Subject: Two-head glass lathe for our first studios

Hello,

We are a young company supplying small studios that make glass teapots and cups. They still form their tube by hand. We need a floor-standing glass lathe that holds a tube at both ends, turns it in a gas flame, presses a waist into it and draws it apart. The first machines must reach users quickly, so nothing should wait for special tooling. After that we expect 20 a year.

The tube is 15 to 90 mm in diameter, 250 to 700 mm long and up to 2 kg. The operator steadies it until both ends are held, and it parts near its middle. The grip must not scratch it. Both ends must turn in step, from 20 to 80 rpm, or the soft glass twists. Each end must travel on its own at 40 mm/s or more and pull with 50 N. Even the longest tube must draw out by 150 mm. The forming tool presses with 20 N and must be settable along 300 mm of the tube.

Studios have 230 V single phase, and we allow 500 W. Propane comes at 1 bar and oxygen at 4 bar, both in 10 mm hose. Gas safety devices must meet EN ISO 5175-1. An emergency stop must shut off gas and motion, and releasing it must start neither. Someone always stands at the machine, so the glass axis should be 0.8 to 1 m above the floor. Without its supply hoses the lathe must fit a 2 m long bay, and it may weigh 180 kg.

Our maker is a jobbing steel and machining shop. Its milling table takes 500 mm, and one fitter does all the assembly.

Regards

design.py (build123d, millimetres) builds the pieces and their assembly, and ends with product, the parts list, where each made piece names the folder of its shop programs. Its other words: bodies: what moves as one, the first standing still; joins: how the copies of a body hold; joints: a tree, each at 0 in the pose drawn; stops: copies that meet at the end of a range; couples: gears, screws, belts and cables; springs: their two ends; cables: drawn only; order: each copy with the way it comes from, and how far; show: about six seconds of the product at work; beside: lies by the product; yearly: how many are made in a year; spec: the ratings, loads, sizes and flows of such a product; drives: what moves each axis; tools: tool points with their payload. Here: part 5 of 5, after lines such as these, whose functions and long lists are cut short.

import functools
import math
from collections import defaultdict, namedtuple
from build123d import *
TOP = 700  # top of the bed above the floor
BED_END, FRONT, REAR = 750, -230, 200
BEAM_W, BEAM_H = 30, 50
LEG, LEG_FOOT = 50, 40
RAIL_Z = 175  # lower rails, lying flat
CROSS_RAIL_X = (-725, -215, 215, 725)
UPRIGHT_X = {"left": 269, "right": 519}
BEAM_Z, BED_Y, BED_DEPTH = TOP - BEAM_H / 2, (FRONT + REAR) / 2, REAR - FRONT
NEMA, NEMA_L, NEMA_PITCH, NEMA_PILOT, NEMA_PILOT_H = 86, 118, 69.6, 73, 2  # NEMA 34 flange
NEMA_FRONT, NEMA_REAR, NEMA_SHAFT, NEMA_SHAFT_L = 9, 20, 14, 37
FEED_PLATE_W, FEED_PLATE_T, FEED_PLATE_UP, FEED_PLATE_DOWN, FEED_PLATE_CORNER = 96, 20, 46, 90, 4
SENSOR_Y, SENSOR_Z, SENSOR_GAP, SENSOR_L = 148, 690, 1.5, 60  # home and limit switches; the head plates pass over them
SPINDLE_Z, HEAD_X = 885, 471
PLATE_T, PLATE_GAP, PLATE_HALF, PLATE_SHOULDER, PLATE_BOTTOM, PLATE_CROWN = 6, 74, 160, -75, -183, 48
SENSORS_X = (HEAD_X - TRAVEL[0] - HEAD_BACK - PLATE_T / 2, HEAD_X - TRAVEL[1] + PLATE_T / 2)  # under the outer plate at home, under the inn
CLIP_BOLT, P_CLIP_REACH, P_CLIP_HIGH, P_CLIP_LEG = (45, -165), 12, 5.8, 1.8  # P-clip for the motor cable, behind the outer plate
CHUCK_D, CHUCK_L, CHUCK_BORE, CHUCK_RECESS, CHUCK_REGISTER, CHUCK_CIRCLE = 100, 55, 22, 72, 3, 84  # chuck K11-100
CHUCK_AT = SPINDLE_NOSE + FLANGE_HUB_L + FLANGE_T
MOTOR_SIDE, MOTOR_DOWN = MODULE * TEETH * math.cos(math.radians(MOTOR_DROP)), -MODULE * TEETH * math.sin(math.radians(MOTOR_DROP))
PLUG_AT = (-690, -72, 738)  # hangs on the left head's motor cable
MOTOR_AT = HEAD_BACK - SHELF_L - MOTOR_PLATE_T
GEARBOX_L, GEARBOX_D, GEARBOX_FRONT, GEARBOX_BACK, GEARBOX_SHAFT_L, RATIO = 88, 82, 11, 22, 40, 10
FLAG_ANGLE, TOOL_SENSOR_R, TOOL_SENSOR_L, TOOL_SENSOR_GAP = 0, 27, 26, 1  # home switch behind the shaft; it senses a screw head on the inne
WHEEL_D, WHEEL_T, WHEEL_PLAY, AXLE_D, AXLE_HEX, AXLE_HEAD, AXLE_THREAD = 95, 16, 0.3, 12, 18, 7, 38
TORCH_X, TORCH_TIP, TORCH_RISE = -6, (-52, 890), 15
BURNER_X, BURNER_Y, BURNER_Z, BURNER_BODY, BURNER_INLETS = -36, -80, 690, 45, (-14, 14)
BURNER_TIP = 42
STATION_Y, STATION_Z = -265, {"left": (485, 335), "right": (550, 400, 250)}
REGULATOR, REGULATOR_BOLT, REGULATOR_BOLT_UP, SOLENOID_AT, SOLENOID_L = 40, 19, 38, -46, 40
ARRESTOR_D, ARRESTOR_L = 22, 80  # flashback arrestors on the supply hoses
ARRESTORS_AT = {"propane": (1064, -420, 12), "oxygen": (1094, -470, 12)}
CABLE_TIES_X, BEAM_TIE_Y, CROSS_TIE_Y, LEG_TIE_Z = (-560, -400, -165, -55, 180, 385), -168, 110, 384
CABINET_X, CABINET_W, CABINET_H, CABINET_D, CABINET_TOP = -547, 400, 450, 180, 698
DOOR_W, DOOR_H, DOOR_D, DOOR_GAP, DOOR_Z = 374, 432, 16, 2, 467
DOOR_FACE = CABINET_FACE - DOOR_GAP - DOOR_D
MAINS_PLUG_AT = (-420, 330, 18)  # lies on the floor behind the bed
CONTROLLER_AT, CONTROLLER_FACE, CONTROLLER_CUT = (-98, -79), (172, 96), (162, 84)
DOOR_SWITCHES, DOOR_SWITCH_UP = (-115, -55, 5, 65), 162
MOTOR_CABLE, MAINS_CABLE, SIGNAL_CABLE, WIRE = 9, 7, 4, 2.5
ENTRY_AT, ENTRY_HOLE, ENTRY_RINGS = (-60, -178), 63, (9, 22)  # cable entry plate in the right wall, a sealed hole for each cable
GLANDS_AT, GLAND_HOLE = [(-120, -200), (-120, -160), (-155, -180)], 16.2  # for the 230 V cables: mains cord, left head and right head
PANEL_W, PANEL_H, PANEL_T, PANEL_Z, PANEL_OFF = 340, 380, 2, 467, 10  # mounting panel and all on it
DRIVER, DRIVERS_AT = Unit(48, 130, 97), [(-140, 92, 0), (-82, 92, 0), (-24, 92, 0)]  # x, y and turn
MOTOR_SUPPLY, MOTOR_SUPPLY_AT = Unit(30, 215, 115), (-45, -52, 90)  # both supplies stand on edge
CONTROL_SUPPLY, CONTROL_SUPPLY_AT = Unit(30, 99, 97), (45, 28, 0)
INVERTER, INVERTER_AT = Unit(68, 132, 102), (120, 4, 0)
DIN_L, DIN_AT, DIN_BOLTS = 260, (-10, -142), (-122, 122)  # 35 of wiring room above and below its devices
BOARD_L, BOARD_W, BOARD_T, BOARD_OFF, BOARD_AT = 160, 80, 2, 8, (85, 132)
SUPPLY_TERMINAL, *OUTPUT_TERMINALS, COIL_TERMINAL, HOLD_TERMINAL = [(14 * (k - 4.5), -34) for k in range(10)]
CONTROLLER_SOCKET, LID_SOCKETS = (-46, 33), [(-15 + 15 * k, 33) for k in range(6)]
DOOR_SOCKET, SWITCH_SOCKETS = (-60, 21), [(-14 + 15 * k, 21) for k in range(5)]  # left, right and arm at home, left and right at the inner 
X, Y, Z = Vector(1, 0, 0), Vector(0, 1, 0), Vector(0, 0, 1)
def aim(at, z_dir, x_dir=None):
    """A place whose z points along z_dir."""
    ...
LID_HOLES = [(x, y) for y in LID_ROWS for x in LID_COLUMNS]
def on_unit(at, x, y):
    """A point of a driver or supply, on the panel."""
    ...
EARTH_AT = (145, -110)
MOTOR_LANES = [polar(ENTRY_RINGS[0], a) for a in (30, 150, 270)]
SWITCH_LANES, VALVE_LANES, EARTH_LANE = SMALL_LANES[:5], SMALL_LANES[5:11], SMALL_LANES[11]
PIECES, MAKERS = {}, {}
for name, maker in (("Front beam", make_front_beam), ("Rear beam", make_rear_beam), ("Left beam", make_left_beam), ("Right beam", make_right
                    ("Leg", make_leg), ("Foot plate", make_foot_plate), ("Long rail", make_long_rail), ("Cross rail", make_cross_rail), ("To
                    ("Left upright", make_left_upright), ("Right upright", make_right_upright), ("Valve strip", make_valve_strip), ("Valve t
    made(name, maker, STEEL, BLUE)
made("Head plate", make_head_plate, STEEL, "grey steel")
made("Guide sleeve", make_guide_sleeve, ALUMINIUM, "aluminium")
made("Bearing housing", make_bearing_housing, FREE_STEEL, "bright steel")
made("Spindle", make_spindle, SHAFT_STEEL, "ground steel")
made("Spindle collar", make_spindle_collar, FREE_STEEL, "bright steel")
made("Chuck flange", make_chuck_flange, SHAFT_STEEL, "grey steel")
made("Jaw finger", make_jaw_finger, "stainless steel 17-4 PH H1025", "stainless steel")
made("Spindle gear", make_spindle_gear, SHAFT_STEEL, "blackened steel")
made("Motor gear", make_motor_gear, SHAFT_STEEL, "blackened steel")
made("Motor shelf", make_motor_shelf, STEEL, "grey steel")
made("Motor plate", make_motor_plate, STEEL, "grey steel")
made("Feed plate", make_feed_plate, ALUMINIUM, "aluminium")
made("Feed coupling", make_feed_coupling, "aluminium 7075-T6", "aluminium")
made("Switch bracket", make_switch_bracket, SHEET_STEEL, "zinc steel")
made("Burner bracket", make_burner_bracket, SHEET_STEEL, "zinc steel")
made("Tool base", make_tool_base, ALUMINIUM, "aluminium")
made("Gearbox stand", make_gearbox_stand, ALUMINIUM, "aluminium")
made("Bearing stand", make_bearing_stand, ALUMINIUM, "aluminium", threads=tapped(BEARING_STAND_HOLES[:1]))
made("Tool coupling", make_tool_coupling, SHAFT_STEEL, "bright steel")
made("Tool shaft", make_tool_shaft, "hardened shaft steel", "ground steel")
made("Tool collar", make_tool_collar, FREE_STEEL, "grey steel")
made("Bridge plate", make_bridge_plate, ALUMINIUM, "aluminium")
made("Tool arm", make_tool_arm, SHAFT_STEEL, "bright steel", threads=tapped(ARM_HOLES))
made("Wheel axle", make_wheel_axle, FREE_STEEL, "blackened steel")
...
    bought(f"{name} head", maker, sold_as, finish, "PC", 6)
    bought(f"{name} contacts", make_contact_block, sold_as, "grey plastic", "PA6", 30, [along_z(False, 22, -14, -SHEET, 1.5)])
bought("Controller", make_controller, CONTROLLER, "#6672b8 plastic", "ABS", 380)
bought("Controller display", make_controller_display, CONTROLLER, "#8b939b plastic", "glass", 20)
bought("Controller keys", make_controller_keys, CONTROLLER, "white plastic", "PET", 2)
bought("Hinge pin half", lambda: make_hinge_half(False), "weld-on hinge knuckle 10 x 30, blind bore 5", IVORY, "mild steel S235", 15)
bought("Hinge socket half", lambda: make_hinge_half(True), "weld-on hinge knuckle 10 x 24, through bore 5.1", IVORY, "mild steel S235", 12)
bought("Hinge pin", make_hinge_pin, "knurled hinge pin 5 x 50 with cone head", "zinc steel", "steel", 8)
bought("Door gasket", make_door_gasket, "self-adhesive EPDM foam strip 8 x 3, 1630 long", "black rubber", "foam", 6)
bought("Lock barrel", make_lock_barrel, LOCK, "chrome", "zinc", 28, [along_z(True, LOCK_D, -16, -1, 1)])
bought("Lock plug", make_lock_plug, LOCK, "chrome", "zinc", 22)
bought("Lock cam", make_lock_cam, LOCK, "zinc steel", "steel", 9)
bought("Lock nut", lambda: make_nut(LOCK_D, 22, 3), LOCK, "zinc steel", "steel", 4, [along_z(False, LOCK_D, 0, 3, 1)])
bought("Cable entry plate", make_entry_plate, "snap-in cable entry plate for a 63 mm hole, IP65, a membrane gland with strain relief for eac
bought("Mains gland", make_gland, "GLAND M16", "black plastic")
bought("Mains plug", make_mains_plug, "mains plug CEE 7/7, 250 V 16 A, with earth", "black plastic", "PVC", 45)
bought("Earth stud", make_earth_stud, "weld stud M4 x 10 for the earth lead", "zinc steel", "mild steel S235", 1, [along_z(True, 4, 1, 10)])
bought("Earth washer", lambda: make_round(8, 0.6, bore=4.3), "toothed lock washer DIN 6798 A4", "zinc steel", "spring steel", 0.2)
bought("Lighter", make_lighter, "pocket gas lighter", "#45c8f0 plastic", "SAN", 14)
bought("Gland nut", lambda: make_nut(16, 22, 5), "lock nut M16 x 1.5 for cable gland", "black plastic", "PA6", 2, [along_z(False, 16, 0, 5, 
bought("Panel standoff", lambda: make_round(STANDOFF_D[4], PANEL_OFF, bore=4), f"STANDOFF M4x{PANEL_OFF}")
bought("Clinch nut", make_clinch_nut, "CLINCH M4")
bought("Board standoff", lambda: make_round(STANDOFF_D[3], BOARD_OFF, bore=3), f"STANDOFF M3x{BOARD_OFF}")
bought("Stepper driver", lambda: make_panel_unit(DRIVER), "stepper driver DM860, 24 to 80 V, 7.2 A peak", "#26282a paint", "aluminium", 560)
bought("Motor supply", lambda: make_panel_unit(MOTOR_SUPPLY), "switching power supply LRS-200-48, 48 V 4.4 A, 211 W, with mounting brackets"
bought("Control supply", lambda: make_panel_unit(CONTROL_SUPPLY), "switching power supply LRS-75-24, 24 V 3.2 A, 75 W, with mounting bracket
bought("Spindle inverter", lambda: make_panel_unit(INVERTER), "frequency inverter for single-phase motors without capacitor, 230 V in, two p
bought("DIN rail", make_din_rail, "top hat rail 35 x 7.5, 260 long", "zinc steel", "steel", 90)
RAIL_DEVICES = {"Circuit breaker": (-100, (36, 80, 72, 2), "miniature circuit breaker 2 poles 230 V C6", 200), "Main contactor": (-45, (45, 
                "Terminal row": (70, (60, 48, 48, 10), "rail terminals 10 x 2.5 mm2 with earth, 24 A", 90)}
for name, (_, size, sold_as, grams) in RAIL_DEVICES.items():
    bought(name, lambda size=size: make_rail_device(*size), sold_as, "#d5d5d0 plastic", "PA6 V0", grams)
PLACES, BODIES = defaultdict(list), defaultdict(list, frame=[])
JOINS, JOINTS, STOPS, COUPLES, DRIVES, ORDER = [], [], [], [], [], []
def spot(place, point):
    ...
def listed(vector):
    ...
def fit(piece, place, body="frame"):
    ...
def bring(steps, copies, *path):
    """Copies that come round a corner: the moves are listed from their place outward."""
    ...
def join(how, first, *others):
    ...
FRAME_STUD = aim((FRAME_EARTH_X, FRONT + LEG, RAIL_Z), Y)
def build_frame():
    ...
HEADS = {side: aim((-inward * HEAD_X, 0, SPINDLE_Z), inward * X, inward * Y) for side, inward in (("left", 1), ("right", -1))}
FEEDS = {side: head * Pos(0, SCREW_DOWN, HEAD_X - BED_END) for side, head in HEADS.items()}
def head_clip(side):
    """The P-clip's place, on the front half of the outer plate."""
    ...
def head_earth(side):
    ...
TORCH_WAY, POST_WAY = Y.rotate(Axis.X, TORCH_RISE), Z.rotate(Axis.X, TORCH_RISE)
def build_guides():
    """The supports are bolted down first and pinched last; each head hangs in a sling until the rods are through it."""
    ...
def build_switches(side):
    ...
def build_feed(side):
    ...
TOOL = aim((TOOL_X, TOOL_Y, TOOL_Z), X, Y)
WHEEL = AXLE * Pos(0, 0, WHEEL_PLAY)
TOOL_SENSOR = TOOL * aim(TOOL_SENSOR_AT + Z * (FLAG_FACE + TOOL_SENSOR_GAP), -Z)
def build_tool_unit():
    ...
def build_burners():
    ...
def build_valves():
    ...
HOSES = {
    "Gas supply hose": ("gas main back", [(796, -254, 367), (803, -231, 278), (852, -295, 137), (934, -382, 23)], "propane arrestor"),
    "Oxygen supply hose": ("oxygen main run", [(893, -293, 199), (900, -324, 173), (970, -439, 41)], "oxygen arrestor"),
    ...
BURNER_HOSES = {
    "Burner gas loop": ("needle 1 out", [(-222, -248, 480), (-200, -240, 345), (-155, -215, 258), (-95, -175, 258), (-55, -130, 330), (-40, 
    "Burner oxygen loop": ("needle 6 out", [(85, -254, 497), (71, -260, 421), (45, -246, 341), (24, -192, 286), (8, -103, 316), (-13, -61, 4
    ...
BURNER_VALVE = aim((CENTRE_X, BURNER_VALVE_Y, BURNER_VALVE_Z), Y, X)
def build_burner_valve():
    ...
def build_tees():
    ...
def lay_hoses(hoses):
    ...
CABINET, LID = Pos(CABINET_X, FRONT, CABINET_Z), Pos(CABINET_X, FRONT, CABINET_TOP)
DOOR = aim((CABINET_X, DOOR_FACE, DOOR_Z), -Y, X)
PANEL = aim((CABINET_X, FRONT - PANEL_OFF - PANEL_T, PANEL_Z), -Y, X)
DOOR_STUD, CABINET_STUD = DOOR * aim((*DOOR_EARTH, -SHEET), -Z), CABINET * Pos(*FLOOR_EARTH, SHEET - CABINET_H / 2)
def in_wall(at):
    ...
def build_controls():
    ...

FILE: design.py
def tie_cables():
    places = [*[(Pos(x, FRONT + LEG / 2, RAIL_Z), "Long rail-1") for x in CABLE_TIES_X], (aim((CROSS_RAIL_X[1], CROSS_TIE_Y, RAIL_Z), Z, Y), "Cross rail-2"),
              *[(aim((end * (BED_END - BEAM_W / 2), BEAM_TIE_Y, BEAM_Z), -end * X, end * Y), beam) for end, beam in ((-1, "Left beam-1"), (1, "Right beam-1"))]]
    for place, bar in places:
        ORDER.append({"put": [tie := fit("Cable tie", place)], "in_place": "tied"})
        join("tie", tie, bar)
    ORDER.append({"put": [tie := fit("Leg tie", aim((BED_END - LEG / 2, FRONT + LEG / 2, LEG_TIE_Z), -X, Z))], "in_place": "tied"})
    join("tie", tie, "Leg-3")
    bring(ORDER, [fit(piece, Pos(PLUG_AT), "left head") for piece in ("Motor plug", "Motor plug latches")], Z * 40, -Y * 140)  # it hangs on its cables and slides with the head


build_frame()
build_controls()
for side in HEADS:
    build_switches(side)
build_guides()
for side in HEADS:
    build_feed(side)
ARM_SPRING = build_tool_unit()
build_burners()
build_valves()
build_tees()
lay_hoses(HOSES)
build_burner_valve()
lay_hoses(BURNER_HOSES)
tie_cables()


# ================================================================ Cables
def run(body, *corners, reach=45):
    """Points and directions along a line of corners, each rounded off."""
    corners = [Vector(corner) for corner in corners]
    legs = [b - a for a, b in zip(corners, corners[1:])]
    share = [leg.length * (0.9 if k in (0, len(legs) - 1) else 0.5) for k, leg in enumerate(legs)]
    points = [(corners[0], legs[0])]
    for k, corner in enumerate(corners[1:-1]):
        back = min(share[k], share[k + 1], reach)
        points += [(corner - legs[k].normalized() * back, legs[k]), (corner + legs[k + 1].normalized() * back, legs[k + 1])]
    points.append((corners[-1], legs[-1]))
    return [[body, listed(at), listed(way.normalized())] for k, (at, way) in enumerate(points) if k == 0 or (at - points[k - 1][0]).length > 0.5]


CABLES = []  # a cable of several cores is drawn to the terminal of its first core
BLACK, GREY, STEEL_BLUE, SCARLET, EARTH = "black rubber", "grey plastic", "#56688c plastic", "#c8404a plastic", "#9cb82a plastic"


def cable(d, finish, *runs):
    CABLES.append({"d": d, "finish": finish, "through": [point for part in runs for point in part]})


def on_panel(x, y, out):
    return spot(PANEL, (x, y, out))


def terminal(unit, at, along):
    """A screw of the terminal strip on a driver, supply or inverter."""
    return [on_panel(*on_unit(at, 7 - unit.wide / 2, along), unit.deep)]


def pole(name, k, side):
    """Out of a terminal's mouth on a device on the rail: side 1 above, -1 below."""
    x, (wide, high, deep, poles), *_ = RAIL_DEVICES[name]
    return [on_panel(x + (k - (poles - 1) / 2) * wide / poles, DIN_AT[1] + side * (high / 2 + out), 0.45 * deep) for out in (-5, 22)]


def on_board(x, y):
    return [on_panel(BOARD_AT[0] + x, BOARD_AT[1] + y, BOARD_OFF - PANEL_T + BOARD_T)]


def forward(lead, y):
    """A lead, carried on toward the door."""
    return [*lead, Vector(lead[-1].X, y, lead[-1].Z)]


def link(d, finish, start, end, y):
    """From one terminal to another, in a bow in front of the panel."""
    cable(d, finish, run("frame", *forward(start, y), *forward(end, y)[::-1], reach=25))


def outlet(start, y, lane):
    """From a terminal on the panel out through its own hole in the entry plate."""
    wall = spot(in_wall(ENTRY_AT), lane)
    return [*forward(start, y), Vector(wall.X - 85, y, wall.Z + 40), wall - X * 70, wall + X * 50]


def trunk(lane, *xs):
    """Along the front rail, inside the cable ties."""
    return [Vector(x, FRONT + LEG / 2 + lane[0], RAIL_Z + BEAM_W / 2 + lane[1]) for x in xs]

def wire_cabinet():
    gland = in_wall(GLANDS_AT[0]).position
    cable(MAINS_CABLE + 1, BLACK, run("frame", Vector(MAINS_PLUG_AT) - Y * 20, (MAINS_PLUG_AT[0], MAINS_PLUG_AT[1] - 90, 5), (-300, -150, 5), (-275, gland.Y, 30), (-275, gland.Y, gland.Z),
                                      gland - X * 90, *forward(pole("Circuit breaker", 0, -1), gland.Y)[::-1]))
    stud, earth = [on_panel(*EARTH_AT, 4)], pole("Terminal row", 9, 1)
    cable(WIRE, EARTH, run("frame", gland - X * 8, gland - X * 40 + Z * 10, *forward(pole("Terminal row", 8, -1), gland.Y + 15)[::-1], reach=20))  # the cord's earth core
    link(WIRE, EARTH, earth, stud, -300)
    end = spot(CABINET_STUD, (0, 0, 7))
    cable(WIRE, EARTH, run("frame", *forward(earth, end.Y), end + Z * 30, end, reach=25))
    end = spot(FRAME_STUD, (0, 0, 7))
    cable(WIRE, EARTH, run("frame", *outlet(pole("Terminal row", 7, 1), -312, EARTH_LANE), end + Vector(5, 30, 65), end + Y * 30, end, reach=25))
    link(SIGNAL_CABLE, GREY, pole("Circuit breaker", 0, 1), terminal(CONTROL_SUPPLY, CONTROL_SUPPLY_AT, -35), -372)
    link(SIGNAL_CABLE, GREY, pole("Circuit breaker", 1, 1), pole("Main contactor", 1, 1), -305)
    link(SIGNAL_CABLE, GREY, pole("Main contactor", 0, -1), terminal(MOTOR_SUPPLY, MOTOR_SUPPLY_AT, 20), -378)
    link(SIGNAL_CABLE, GREY, pole("Main contactor", 1, -1), terminal(INVERTER, INVERTER_AT, -35), -366)
    link(SIGNAL_CABLE + 1, GREY, terminal(INVERTER, INVERTER_AT, -50), pole("Terminal row", 0, 1), -366)
    for k, at in enumerate(DRIVERS_AT):
        link(SIGNAL_CABLE + 1, GREY, terminal(MOTOR_SUPPLY, MOTOR_SUPPLY_AT, 80 - 14 * k), terminal(DRIVER, at, -45), -382)
        end = spot(LID, (CONTROLLER_AT[0] + (k - 1) * 30 + 15, CONTROLLER_AT[1] - 36, -38))
        cable(SIGNAL_CABLE, GREY, run("frame", *forward(terminal(DRIVER, at, 45), -358), Vector(end.X, -358, end.Z - 25), end - Z * 15, end))
    link(SIGNAL_CABLE, SCARLET, terminal(CONTROL_SUPPLY, CONTROL_SUPPLY_AT, 35), on_board(*SUPPLY_TERMINAL), -356)
    link(SIGNAL_CABLE, SCARLET, on_board(*OUTPUT_TERMINALS[0]), terminal(INVERTER, INVERTER_AT, 35), -360)
    link(SIGNAL_CABLE, SCARLET, on_board(*COIL_TERMINAL), pole("Main contactor", 4, 1), -394)
    link(SIGNAL_CABLE, SCARLET, on_board(*HOLD_TERMINAL), pole("Main contactor", 3, 1), -399)
    end = spot(LID, (CONTROLLER_AT[0] + 72, CONTROLLER_AT[1], -38))
    cable(SIGNAL_CABLE, GREY, run("frame", *forward(terminal(INVERTER, INVERTER_AT, 50), -362), Vector(end.X + 40, -355, 590), Vector(end.X + 30, end.Y, 636), end - Z * 24, end, reach=20))
    start, end = on_board(*CONTROLLER_SOCKET), spot(LID, (CONTROLLER_AT[0] + 65, CONTROLLER_AT[1] + 25, -38))
    cable(MAINS_CABLE, GREY, run("frame", *forward(start, end.Y), Vector(end.X, end.Y, start[0].Z), end))
    for k, at in enumerate(LID_HOLES):
        start, end = spot(LID, (at[0] - 10, at[1] - 13, -47)), on_board(*LID_SOCKETS[k])
        cable(SIGNAL_CABLE, GREY, run("frame", start, start - Z * 30, *forward(end, -272)[::-1], reach=20))
    behind = [spot(DOOR, (x, DOOR_SWITCH_UP - 13, -47)) for x in DOOR_SWITCHES]
    for a, b in zip(behind, behind[1:]):
        a, b = a + X * 10, b - X * 10
        cable(WIRE, GREY, run("door", a, a + Y * 16, b + Y * 16, b))
    a, b = (point + X * 10 + Z * 26 for point in (behind[0], behind[-1]))
    cable(WIRE, GREY, run("door", a, a + Y * 14 - Z * 3, b + Y * 14 - Z * 3, b, reach=12))
    start, end, hinge_side = behind[0] - X * 10, on_board(*DOOR_SOCKET), CABINET_X - DOOR_W / 2 + 45
    cable(SIGNAL_CABLE + 1, GREY, run("door", start, start + Y * 20 - Z * 25, (hinge_side, DOOR_FACE + 25, 520), (hinge_side, DOOR_FACE + 25, 470)),
          run("frame", (hinge_side + 60, -395, 400), (hinge_side + 100, -395, 400), Vector(end[0].X, -395, 480), *forward(end, -320)[::-1]))
    start = spot(DOOR_STUD, (0, 0, 7))
    cable(WIRE, EARTH, run("door", start, start + Y * 14, start + Y * 14 - Z * 30), run("frame", (hinge_side + 70, -390, 335), (stud[0].X, -390, 335), *forward(stud, -290)[::-1]))


def wire_feeds():
    for side, end, driver, lane in (("left", -1, 0, (8, 14)), ("right", 1, 1, (-14, 5))):
        way = outlet(terminal(DRIVER, DRIVERS_AT[driver], -20), -380 - 10 * driver, MOTOR_LANES[driver])
        motor = spot(FEEDS[side], (0, -NEMA / 2, -FEED_PLATE_T - NEMA_L + NEMA_REAR / 2))
        if side == "left":
            way += [(-285, -200, 235), *trunk(lane, -345, -640), (-660, -90, 260), (-700, 0, 520), (motor.X, 0, 560), motor]
        else:
            way += [*trunk(lane, -215, 440), (520, -110, 260), (690, 0, 520), (motor.X, 0, 560), motor]
        cable(MOTOR_CABLE, BLACK, run("frame", *way))
        home, limit = (Vector(end * x, SENSOR_Y, SPINDLE_Z + PLATE_BOTTOM - SENSOR_GAP - SENSOR_L) for x in SENSORS_X)
        under_beam = [Vector(at.X + off * end, REAR - BEAM_W / 2, TOP - BEAM_H - SIGNAL_CABLE) for at, off in ((home, -20), (limit, 50))]
        for k, y, beside, last in ((driver, -370, -6, [home - Z * 90, home]), (3 + driver, -375, -1, [under_beam[0] - Z * 90, *under_beam, limit - Z * 30, limit])):
            way = outlet(on_board(*SWITCH_SOCKETS[k]), y, SWITCH_LANES[k])
            way += [(-295, -215 + 2 * k, 250), *trunk((beside, 22), -350, -630), (-650, -80 + 2 * k, 270)] if side == "left" else [*trunk((beside, 21), -205, 430), (510, -90 + 2 * k, 270)]
            cable(SIGNAL_CABLE, BLACK, run("frame", *way, *last))


def wire_heads():
    """Each head's cable hangs in a loop of 750 between the tie on the side beam and its P-clip, which are 400 apart at most.
    The loop's silicone-coated glass-fibre sleeve is left out."""
    for side, end, at in (("left", -1, GLANDS_AT[1]), ("right", 1, GLANDS_AT[2])):
        head, out, gland = f"{side} head", X * end, in_wall(at).position
        front, rear = (spot(HEADS[side], (across * -end * MOTOR_SIDE + 4, MOTOR_DOWN + 35, MOTOR_AT - 48)) for across in (-1, 1))
        cable(SIGNAL_CABLE + 1, STEEL_BLUE, run(head, front + Y * 5, front + Y * 5 + out * 20, rear + out * 20, rear))
        start, screw_head = front - out * 25 + Z * 4, spot(head_earth(side), (0, 0, 4))
        cable(WIRE, EARTH, run(head, start, start + Z * 16, (end * 634, -98, start.Z + 10), (end * 630, -98, 798), screw_head - Z * 21, screw_head, reach=20))
        clip = spot(head_clip(side), (0, 0, P_CLIP_HIGH))
        way = [*forward(pole("Terminal row", 3 + end, -1), gland.Y), gland - X * 60, gland + X * 75]
        if side == "left":
            way += [(-285, -225, 235), *trunk((-8, 13), -345, -600), (-670, -189, 250)]
        else:
            hug = Vector(BED_END - LEG - MAINS_CABLE / 2 - 0.5, FRONT + LEG / 2, LEG_TIE_Z)
            way += [(-265, -260, 225), *trunk((-4, 5), -210, 560), hug - Z * 90, hug + Z * 90]
        way += [(end * 670, -189, 600), (end * 706, -189, 680), (end * 706, -128, 680), (end * 690, -105, 430)]
        rise = [(clip.X, clip.Y, 430), clip + Z * 60]
        if side == "left":
            plug = Vector(PLUG_AT)
            cable(MAINS_CABLE, STEEL_BLUE, run(head, front, front + out * 26, (front.X - 26, -62, 832), (plug.X + 28, plug.Y, 800), plug + Z * 15))
            cable(MAINS_CABLE, BLACK, run("frame", *way), run(head, *rise, (-612, -64, 778), plug + X * 55, plug + X * 22))
        else:
            cable(MAINS_CABLE, STEEL_BLUE, run("frame", *way), run(head, *rise, (625, -85, 780), (645, -108, 830), (657, -100, front.Z), (657, -MOTOR_SIDE - 13, front.Z)))


def wire_tool():
    """Both cables hang free for 1100 from the tie on the cross rail; the far end of the track takes 850."""
    motor, switch = spot(TOOL, (NEMA / 2, 0, -GEARBOX_L - NEMA_L + NEMA_REAR / 2)), spot(TOOL_SENSOR, (0, 0, 2 - TOOL_SENSOR_L)) + Y * 3
    for d, start, y, lane, x, end, hang in ((MOTOR_CABLE, terminal(DRIVER, DRIVERS_AT[2], -20), -380, MOTOR_LANES[2], -221, motor, -80),
                                            (SIGNAL_CABLE, on_board(*SWITCH_SOCKETS[2]), -370, SWITCH_LANES[2], -209, switch, -60)):
        rail = RAIL_Z + BEAM_W / 2 + d / 2 + 1
        way = [*outlet(start, y, lane), (x - 25, -200, 235), (x, -130, rail), (x, 260, rail), (x + hang, 420, 110)]
        cable(d, BLACK, run("frame", *way), run("tool slide", (end.X, 520, 200), (end.X, 375, 640), (end.X, 375, end.Z), end))


def wire_valves():
    for k, (x, z) in enumerate((x, z) for side, x in UPRIGHT_X.items() for z in STATION_Z[side]):
        coil = Vector(x + SOLENOID_AT, STATION_Y + 20.5, z + 45)
        lane = trunk((3 + 4.2 * (k % 3), 3 + 4.2 * (k // 3) + 8), -200, coil.X - 5)
        way = outlet(on_board(*OUTPUT_TERMINALS[k + 1]), -385, VALVE_LANES[k])
        cable(SIGNAL_CABLE, SCARLET, run("frame", *way, *lane, Vector(coil.X + 20 + 4 * k, -186, 240), Vector(coil.X, -186, coil.Z), coil, reach=20))
    coil = spot(BURNER_VALVE, (0, 20.5, 45))
    way = outlet(on_board(*OUTPUT_TERMINALS[-1]), -385, VALVE_LANES[-1])
    cable(SIGNAL_CABLE, SCARLET, run("frame", *way, (-255, -150, 250), (-150, -80, 380), coil - Z * 60, coil))


for wire in (wire_cabinet, wire_feeds, wire_heads, wire_tool, wire_valves):
    wire()


def copies(piece):
    shape = MAKERS[piece]()
    return [place * shape for place in PLACES[piece]]


if __name__ == "__main__":
    assembly = Compound(children=[
        *copies("Front beam"),  # Front beam
        *copies("Rear beam"),  # Rear beam
        *copies("Centre beam"),  # Centre beam
        *copies("Left beam"),  # Left beam
        *copies("Right beam"),  # Right beam
        *copies("Leg"),  # Leg
        *copies("Foot plate"),  # Foot plate
        *copies("Long rail"),  # Long rail
        *copies("Cross rail"),  # Cross rail
        *copies("Tool bed"),  # Tool bed
        *copies("Tool post"),  # Tool post
        *copies("Left upright"),  # Left upright
        *copies("Right upright"),  # Right upright
        *copies("Valve strip"),  # Valve strip
        *copies("Valve tab"),  # Valve tab
        *copies("Earth stud"),  # Earth stud
        *copies("Stop block"),  # Stop block
        *copies("Rivet nut M6"),  # Rivet nut M6
        *copies("Rivet nut M5"),  # Rivet nut M5
        *copies("Cap screw M6x16"),  # Cap screw M6x16
        *copies("Earth washer"),  # Earth washer
        *copies("Nut M4"),  # Nut M4
        *copies("Levelling foot"),  # Levelling foot
        *copies("Foot nut"),  # Foot nut
        *copies("Cabinet wall"),  # Cabinet wall
        *copies("Cabinet floor"),  # Cabinet floor
        *copies("Cabinet lid"),  # Cabinet lid
        *copies("Cabinet sill"),  # Cabinet sill
        *copies("Hinge pin half"),  # Hinge pin half
        *copies("Panel standoff"),  # Panel standoff
        *copies("Cable entry plate"),  # Cable entry plate
        *copies("Mounting panel"),  # Mounting panel
        *copies("Board standoff"),  # Board standoff
        *copies("Clinch nut"),  # Clinch nut
        *copies("Relay board"),  # Relay board
        *copies("Cap screw M3x6"),  # Cap screw M3x6
        *copies("Stepper driver"),  # Stepper driver
        *copies("Cap screw M4x8"),  # Cap screw M4x8
        *copies("Motor supply"),  # Motor supply
        *copies("Control supply"),  # Control supply
        *copies("Spindle inverter"),  # Spindle inverter
        *copies("DIN rail"),  # DIN rail
        *copies("Cap screw M4x6"),  # Cap screw M4x6
        *copies("Circuit breaker"),  # Circuit breaker
        *copies("Main contactor"),  # Main contactor
        *copies("Terminal row"),  # Terminal row
        *copies("Cap screw M4x10"),  # Cap screw M4x10
        *copies("Mains gland"),  # Mains gland
        *copies("Gland nut"),  # Gland nut
        *copies("Controller"),  # Controller
        *copies("Controller display"),  # Controller display
        *copies("Controller keys"),  # Controller keys
        *copies("Pause button barrel"),  # Pause button barrel
        *copies("Pause button head"),  # Pause button head
        *copies("Pause button contacts"),  # Pause button contacts
        *copies("Selector barrel"),  # Selector barrel
        *copies("Selector head"),  # Selector head
        *copies("Selector contacts"),  # Selector contacts
        *copies("Reset selector barrel"),  # Reset selector barrel
        *copies("Reset selector head"),  # Reset selector head
        *copies("Reset selector contacts"),  # Reset selector contacts
        *copies("Start button barrel"),  # Start button barrel
        *copies("Start button head"),  # Start button head
        *copies("Start button contacts"),  # Start button contacts
        *copies("Emergency stop barrel"),  # Emergency stop barrel
        *copies("Emergency stop head"),  # Emergency stop head
        *copies("Emergency stop contacts"),  # Emergency stop contacts
        *copies("Door gasket"),  # Door gasket
        *copies("Cabinet door"),  # Cabinet door
        *copies("Hinge socket half"),  # Hinge socket half
        *copies("Lock barrel"),  # Lock barrel
        *copies("Lock plug"),  # Lock plug
        *copies("Lock nut"),  # Lock nut
        *copies("Lock cam"),  # Lock cam
        *copies("Hinge pin"),  # Hinge pin
        *copies("Lighter"),  # Lighter
        *copies("Mains plug"),  # Mains plug
        *copies("Switch bracket"),  # Switch bracket
        *copies("Cap screw M5x12"),  # Cap screw M5x12
        *copies("Slide home switch"),  # Slide home switch
        *copies("Thin nut M12"),  # Thin nut M12
        *copies("Slide limit switch"),  # Slide limit switch
        *copies("Head plate"),  # Head plate
        *copies("Motor shelf"),  # Motor shelf
        *copies("Gear dowel"),  # Gear dowel
        *copies("Cap screw M4x12 with thread lock"),  # Cap screw M4x12 with thread lock
        *copies("Cable clamp"),  # Cable clamp
        *copies("Cap screw M5x8 with thread lock"),  # Cap screw M5x8 with thread lock
        *copies("Bearing housing"),  # Bearing housing
        *copies("Spindle bearing outer ring"),  # Spindle bearing outer ring
        *copies("Spindle bearing inner ring"),  # Spindle bearing inner ring
        *copies("Housing circlip"),  # Housing circlip
        *copies("Cap screw M4x10 with thread lock"),  # Cap screw M4x10 with thread lock
        *copies("Tie rod"),  # Tie rod
        *copies("Nut M8"),  # Nut M8
        *copies("Guide sleeve"),  # Guide sleeve
        *copies("Linear ball bush"),  # Linear ball bush
        *copies("Spindle collar"),  # Spindle collar
        *copies("Spindle"),  # Spindle
        *copies("Set screw M6x6 with thread lock"),  # Set screw M6x6 with thread lock
        *copies("Spindle gear"),  # Spindle gear
        *copies("Set screw M5x8 with thread lock"),  # Set screw M5x8 with thread lock
        *copies("Motor plate"),  # Motor plate
        *copies("Spindle motor"),  # Spindle motor
        *copies("Spindle motor shaft"),  # Spindle motor shaft
        *copies("Motor terminals"),  # Motor terminals
        *copies("Motor capacitor"),  # Motor capacitor
        *copies("Cap screw M4x8 with thread lock"),  # Cap screw M4x8 with thread lock
        *copies("Motor gear"),  # Motor gear
        *copies("Set screw M4x6 with thread lock"),  # Set screw M4x6 with thread lock
        *copies("Chuck body"),  # Chuck body
        *copies("Chuck jaw"),  # Chuck jaw
        *copies("Chuck pinion"),  # Chuck pinion
        *copies("Chuck key"),  # Chuck key
        *copies("Chuck flange"),  # Chuck flange
        *copies("Cap screw M8x20 with thread lock"),  # Cap screw M8x20 with thread lock
        *copies("Jaw finger"),  # Jaw finger
        *copies("Finger pad"),  # Finger pad
        *copies("Set screw M6x12 with thread lock"),  # Set screw M6x12 with thread lock
        *copies("Set screw M6x10 with thread lock"),  # Set screw M6x10 with thread lock
        *copies("Rod support"),  # Rod support
        *copies("Cap screw M6x25"),  # Cap screw M6x25
        *copies("Stop rod"),  # Stop rod
        *copies("Stop buffer"),  # Stop buffer
        *copies("Stop washer"),  # Stop washer
        *copies("Stop nut"),  # Stop nut
        *copies("Nut M12"),  # Nut M12
        *copies("Post collar"),  # Post collar
        *copies("Torch post"),  # Torch post
        *copies("Guide rod"),  # Guide rod
        *copies("Cap screw M5x20"),  # Cap screw M5x20
        *copies("Ball screw"),  # Ball screw
        *copies("Ball nut"),  # Ball nut
        *copies("Cap screw M5x16 with thread lock"),  # Cap screw M5x16 with thread lock
        *copies("Feed plate"),  # Feed plate
        *copies("Thrust bearing outer ring"),  # Thrust bearing outer ring
        *copies("Thrust bearing inner ring"),  # Thrust bearing inner ring
        *copies("Thrust shim"),  # Thrust shim
        *copies("Thrust circlip"),  # Thrust circlip
        *copies("Feed coupling"),  # Feed coupling
        *copies("Journal shim"),  # Journal shim
        *copies("Journal circlip"),  # Journal circlip
        *copies("Stepper stator"),  # Stepper stator
        *copies("Stepper rotor"),  # Stepper rotor
        *copies("Stepper flange"),  # Stepper flange
        *copies("Stepper end cap"),  # Stepper end cap
        *copies("Parallel key"),  # Parallel key
        *copies("Cap screw M6x20 with thread lock"),  # Cap screw M6x20 with thread lock
        *copies("Spring pin"),  # Spring pin
        *copies("Set screw M5x12 with thread lock"),  # Set screw M5x12 with thread lock
        *copies("Cap screw M6x35 with thread lock"),  # Cap screw M6x35 with thread lock
        *copies("Tool track"),  # Tool track
        *copies("Tool block"),  # Tool block
        *copies("Cap screw M5x14"),  # Cap screw M5x14
        *copies("Cap screw M5x8"),  # Cap screw M5x8
        *copies("Clamp knob"),  # Clamp knob
        *copies("Tool base"),  # Tool base
        *copies("Dowel pin"),  # Dowel pin
        *copies("Gearbox stand"),  # Gearbox stand
        *copies("Swing pin"),  # Swing pin
        *copies("Swing buffer"),  # Swing buffer
        *copies("Bearing stand"),  # Bearing stand
        *copies("Cap screw M6x16 with thread lock"),  # Cap screw M6x16 with thread lock
        *copies("Tool bearing outer ring"),  # Tool bearing outer ring
        *copies("Tool bearing inner ring"),  # Tool bearing inner ring
        *copies("Cap screw M5x12 with thread lock"),  # Cap screw M5x12 with thread lock
        *copies("Tool shaft"),  # Tool shaft
        *copies("Tool collar"),  # Tool collar
        *copies("Tool coupling"),  # Tool coupling
        *copies("Gearbox case"),  # Gearbox case
        *copies("Gearbox sun"),  # Gearbox sun
        *copies("Gearbox output"),  # Gearbox output
        *copies("Arm home switch"),  # Arm home switch
        *copies("Thin nut M8"),  # Thin nut M8
        *copies("Cap screw M6x10 with thread lock"),  # Cap screw M6x10 with thread lock
        *copies("Spring post"),  # Spring post
        *copies("Thin nut M6"),  # Thin nut M6
        *copies("Nut M6"),  # Nut M6
        *copies("Arm spring"),  # Arm spring
        *copies("Bridge plate"),  # Bridge plate
        *copies("Arm support"),  # Arm support
        *copies("Cap screw M5x14 with thread lock"),  # Cap screw M5x14 with thread lock
        *copies("Tool arm"),  # Tool arm
        *copies("Cap screw M4x16 with thread lock"),  # Cap screw M4x16 with thread lock
        *copies("Eye bolt"),  # Eye bolt
        *copies("Wheel nut"),  # Wheel nut
        *copies("Wheel axle"),  # Wheel axle
        *copies("Forming wheel"),  # Forming wheel
        *copies("Set screw M6x8 with thread lock"),  # Set screw M6x8 with thread lock
        *copies("Cross clamp"),  # Cross clamp
        *copies("Torch"),  # Torch
        *copies("Cap screw M6x10"),  # Cap screw M6x10
        *copies("Torch nut"),  # Torch nut
        *copies("Torch nozzle"),  # Torch nozzle
        *copies("Burner bracket"),  # Burner bracket
        *copies("Burner"),  # Burner
        *copies("Burner head"),  # Burner head
        *copies("Needle valve"),  # Needle valve
        *copies("Needle valve knob"),  # Needle valve knob
        *copies("Bulkhead nut"),  # Bulkhead nut
        *copies("Swivel elbow"),  # Swivel elbow
        *copies("Propane check arrestor"),  # Propane check arrestor
        *copies("Oxygen check arrestor"),  # Oxygen check arrestor
        *copies("Union tail"),  # Union tail
        *copies("Regulator"),  # Regulator
        *copies("Regulator ring"),  # Regulator ring
        *copies("Gauge"),  # Gauge
        *copies("Gauge window"),  # Gauge window
        *copies("Nipple"),  # Nipple
        *copies("Solenoid valve"),  # Solenoid valve
        *copies("Solenoid coil"),  # Solenoid coil
        *copies("Hose tail"),  # Hose tail
        *copies("Propane arrestor"),  # Propane arrestor
        *copies("Oxygen arrestor"),  # Oxygen arrestor
        *copies("Hose tee"),  # Hose tee
        *copies("Hose wye"),  # Hose wye
        *copies("Gas supply hose"),  # Gas supply hose
        *copies("Hose clip"),  # Hose clip
        *copies("Hose clip key"),  # Hose clip key
        *copies("Oxygen supply hose"),  # Oxygen supply hose
        *copies("Gas link hose"),  # Gas link hose
        *copies("Low gas feed hose"),  # Low gas feed hose
        *copies("High gas feed hose"),  # High gas feed hose
        *copies("Oxygen link hose"),  # Oxygen link hose
        *copies("Burner oxygen feed hose"),  # Burner oxygen feed hose
        *copies("Low oxygen feed hose"),  # Low oxygen feed hose
        *copies("High oxygen feed hose"),  # High oxygen feed hose
        *copies("Low gas hose"),  # Low gas hose
        *copies("High gas hose"),  # High gas hose
        *copies("Low oxygen hose"),  # Low oxygen hose
        *copies("Burner oxygen hose"),  # Burner oxygen hose
        *copies("High oxygen hose"),  # High oxygen hose
        *copies("Low gas loop"),  # Low gas loop
        *copies("Low oxygen loop"),  # Low oxygen loop
        *copies("Flame gas hose"),  # Flame gas hose
        *copies("Flame oxygen hose"),  # Flame oxygen hose
        *copies("Cap screw M4x12"),  # Cap screw M4x12
        *copies("Burner gas loop"),  # Burner gas loop
        *copies("Burner oxygen loop"),  # Burner oxygen loop
        *copies("Torch oxygen hose"),  # Torch oxygen hose
        *copies("Torch gas hose"),  # Torch gas hose
        *copies("Burner gas feed hose"),  # Burner gas feed hose
        *copies("Burner gas hose"),  # Burner gas hose
        *copies("Cable tie"),  # Cable tie
        *copies("Leg tie"),  # Leg tie
        *copies("Motor plug"),  # Motor plug
        *copies("Motor plug latches"),  # Motor plug latches
    ])

product = {
    "name": "Two-head glass forming lathe with torch and swing tool",
    "yearly": 20,
    "pieces": PIECES,
    "bodies": dict(BODIES),
    "joins": JOINS,
    "joints": JOINTS,
    "stops": STOPS,
    "couples": COUPLES,
    "drives": DRIVES,
    "springs": [ARM_SPRING],
    "tools": [{"on": "Forming wheel-1", "at": listed(spot(WHEEL, (0, 0, WHEEL_T / 2))), "payload_kg": 2},  # it carries nothing, but presses with 20 N
              *[{"on": f"Chuck body-{k + 1}", "at": listed(spot(head, (0, 0, CHUCK_AT + CHUCK_L))), "payload_kg": 2} for k, head in enumerate(HEADS.values())]],
    # Rails: mains 230 V from the plug to a C6 breaker; 48 V 4.4 A from the motor supply; 24 V 3.2 A from the control supply, 2.7 A used at most.
    # The contactor feeds the motor supply and the spindle inverter. Its coil and all gas valves hang on the relay board's stop rail, which runs through the
    # emergency stop and then through the contactor's holding contact. Only the reset selector bridges that contact, and only through a break contact of each of
    # the seven channel relays: after a stop or a power cut nothing can be re-armed while the program or a selector still calls for gas or spindles.
    # The stop's second contact goes to the controller's stop input, and an eighth relay on the stop rail to its ready input. Without both it ends the program,
    # clears its outputs and asks for homing; it waits 2 s for the 48 V. Start only starts the cycle.
    # Left feed, right feed and tool steppers: one DM860 each, by a 9 mm cable of 4 x 1.5; step and direction from the controller by 4 mm cables.
    # Spindle motors (4 x 14 W): inverter, terminal row, a 7 mm cable of 4 x 0.75 (two phases, common, earth) to each head, and a link of 3 x 0.5 from its front
    # to its rear motor. The inverter has its run signal from the board's first channel and its speed from the controller, by 4 mm cables.
    # Gas valves: a channel each, by 4 mm leads of 2 x 0.5. The door selectors switch the torch's four by hand, and two lid selectors the burner's propane and
    # oxygen, so that each flame is lit on propane alone. Every way to a flame passes a normally closed valve, and a check valve before its needle valve.
    # Three home switches, two limit switches, start and pause: 4 mm cables to the relay board, and on to the controller's inputs by a 7 mm cable.
    # Earth: from the terminal row to a stud or screw of their own on panel, cabinet, door, frame and each motor shelf.
    # There are no brakes or encoders; without power the tool motor's detent holds the arm. The cabinet's 50 W leave through 0.67 m2 of wall, 14 K over the room.
    "cables": CABLES,
    "order": ORDER,

    "show": [{"move": {"left slide": 170, "right slide": 170}, "seconds": 1.2},
             {"move": {"left spindle": 480, "right spindle": 480}, "seconds": 1, "steady": True},
             {"move": {"left spindle": 960, "right spindle": 960, "tool swing": 48}, "seconds": 1, "steady": True},
             {"move": {"left spindle": 1440, "right spindle": 1440, "tool swing": 51, "wheel": -400, "left slide": 190, "right slide": 190}, "seconds": 1, "steady": True},
             {"move": {"left spindle": 1920, "right spindle": 1920, "tool swing": 0, "left slide": 120, "right slide": 120}, "seconds": 1, "steady": True},
             {"move": {"left spindle": 2160, "right spindle": 2160, "left slide": 0, "right slide": 0}, "seconds": 1}],
    "beside": ["Mains plug-1"],
    "spec": {"grams": 150000,  # with cables and hoses
             "volts": 230, "watts": 500, "hot": {"Torch nozzle-1": 600, "Burner head-1": 300, "Burner-1": 80},
             "flows": [{"of": gas, "bar": bar, "in": listed(Vector(ARRESTORS_AT[gas]) + X * (ARRESTOR_L - 3)), "out": listed(out), "bore": 2}
                       for gas, bar in (("propane", 1), ("oxygen", 4))
                       for out in (Vector(TORCH_X, *TORCH_TIP) - TORCH_WAY * 3, (BURNER_X, BURNER_Y, BURNER_Z + BURNER_TIP - 3))]},
}
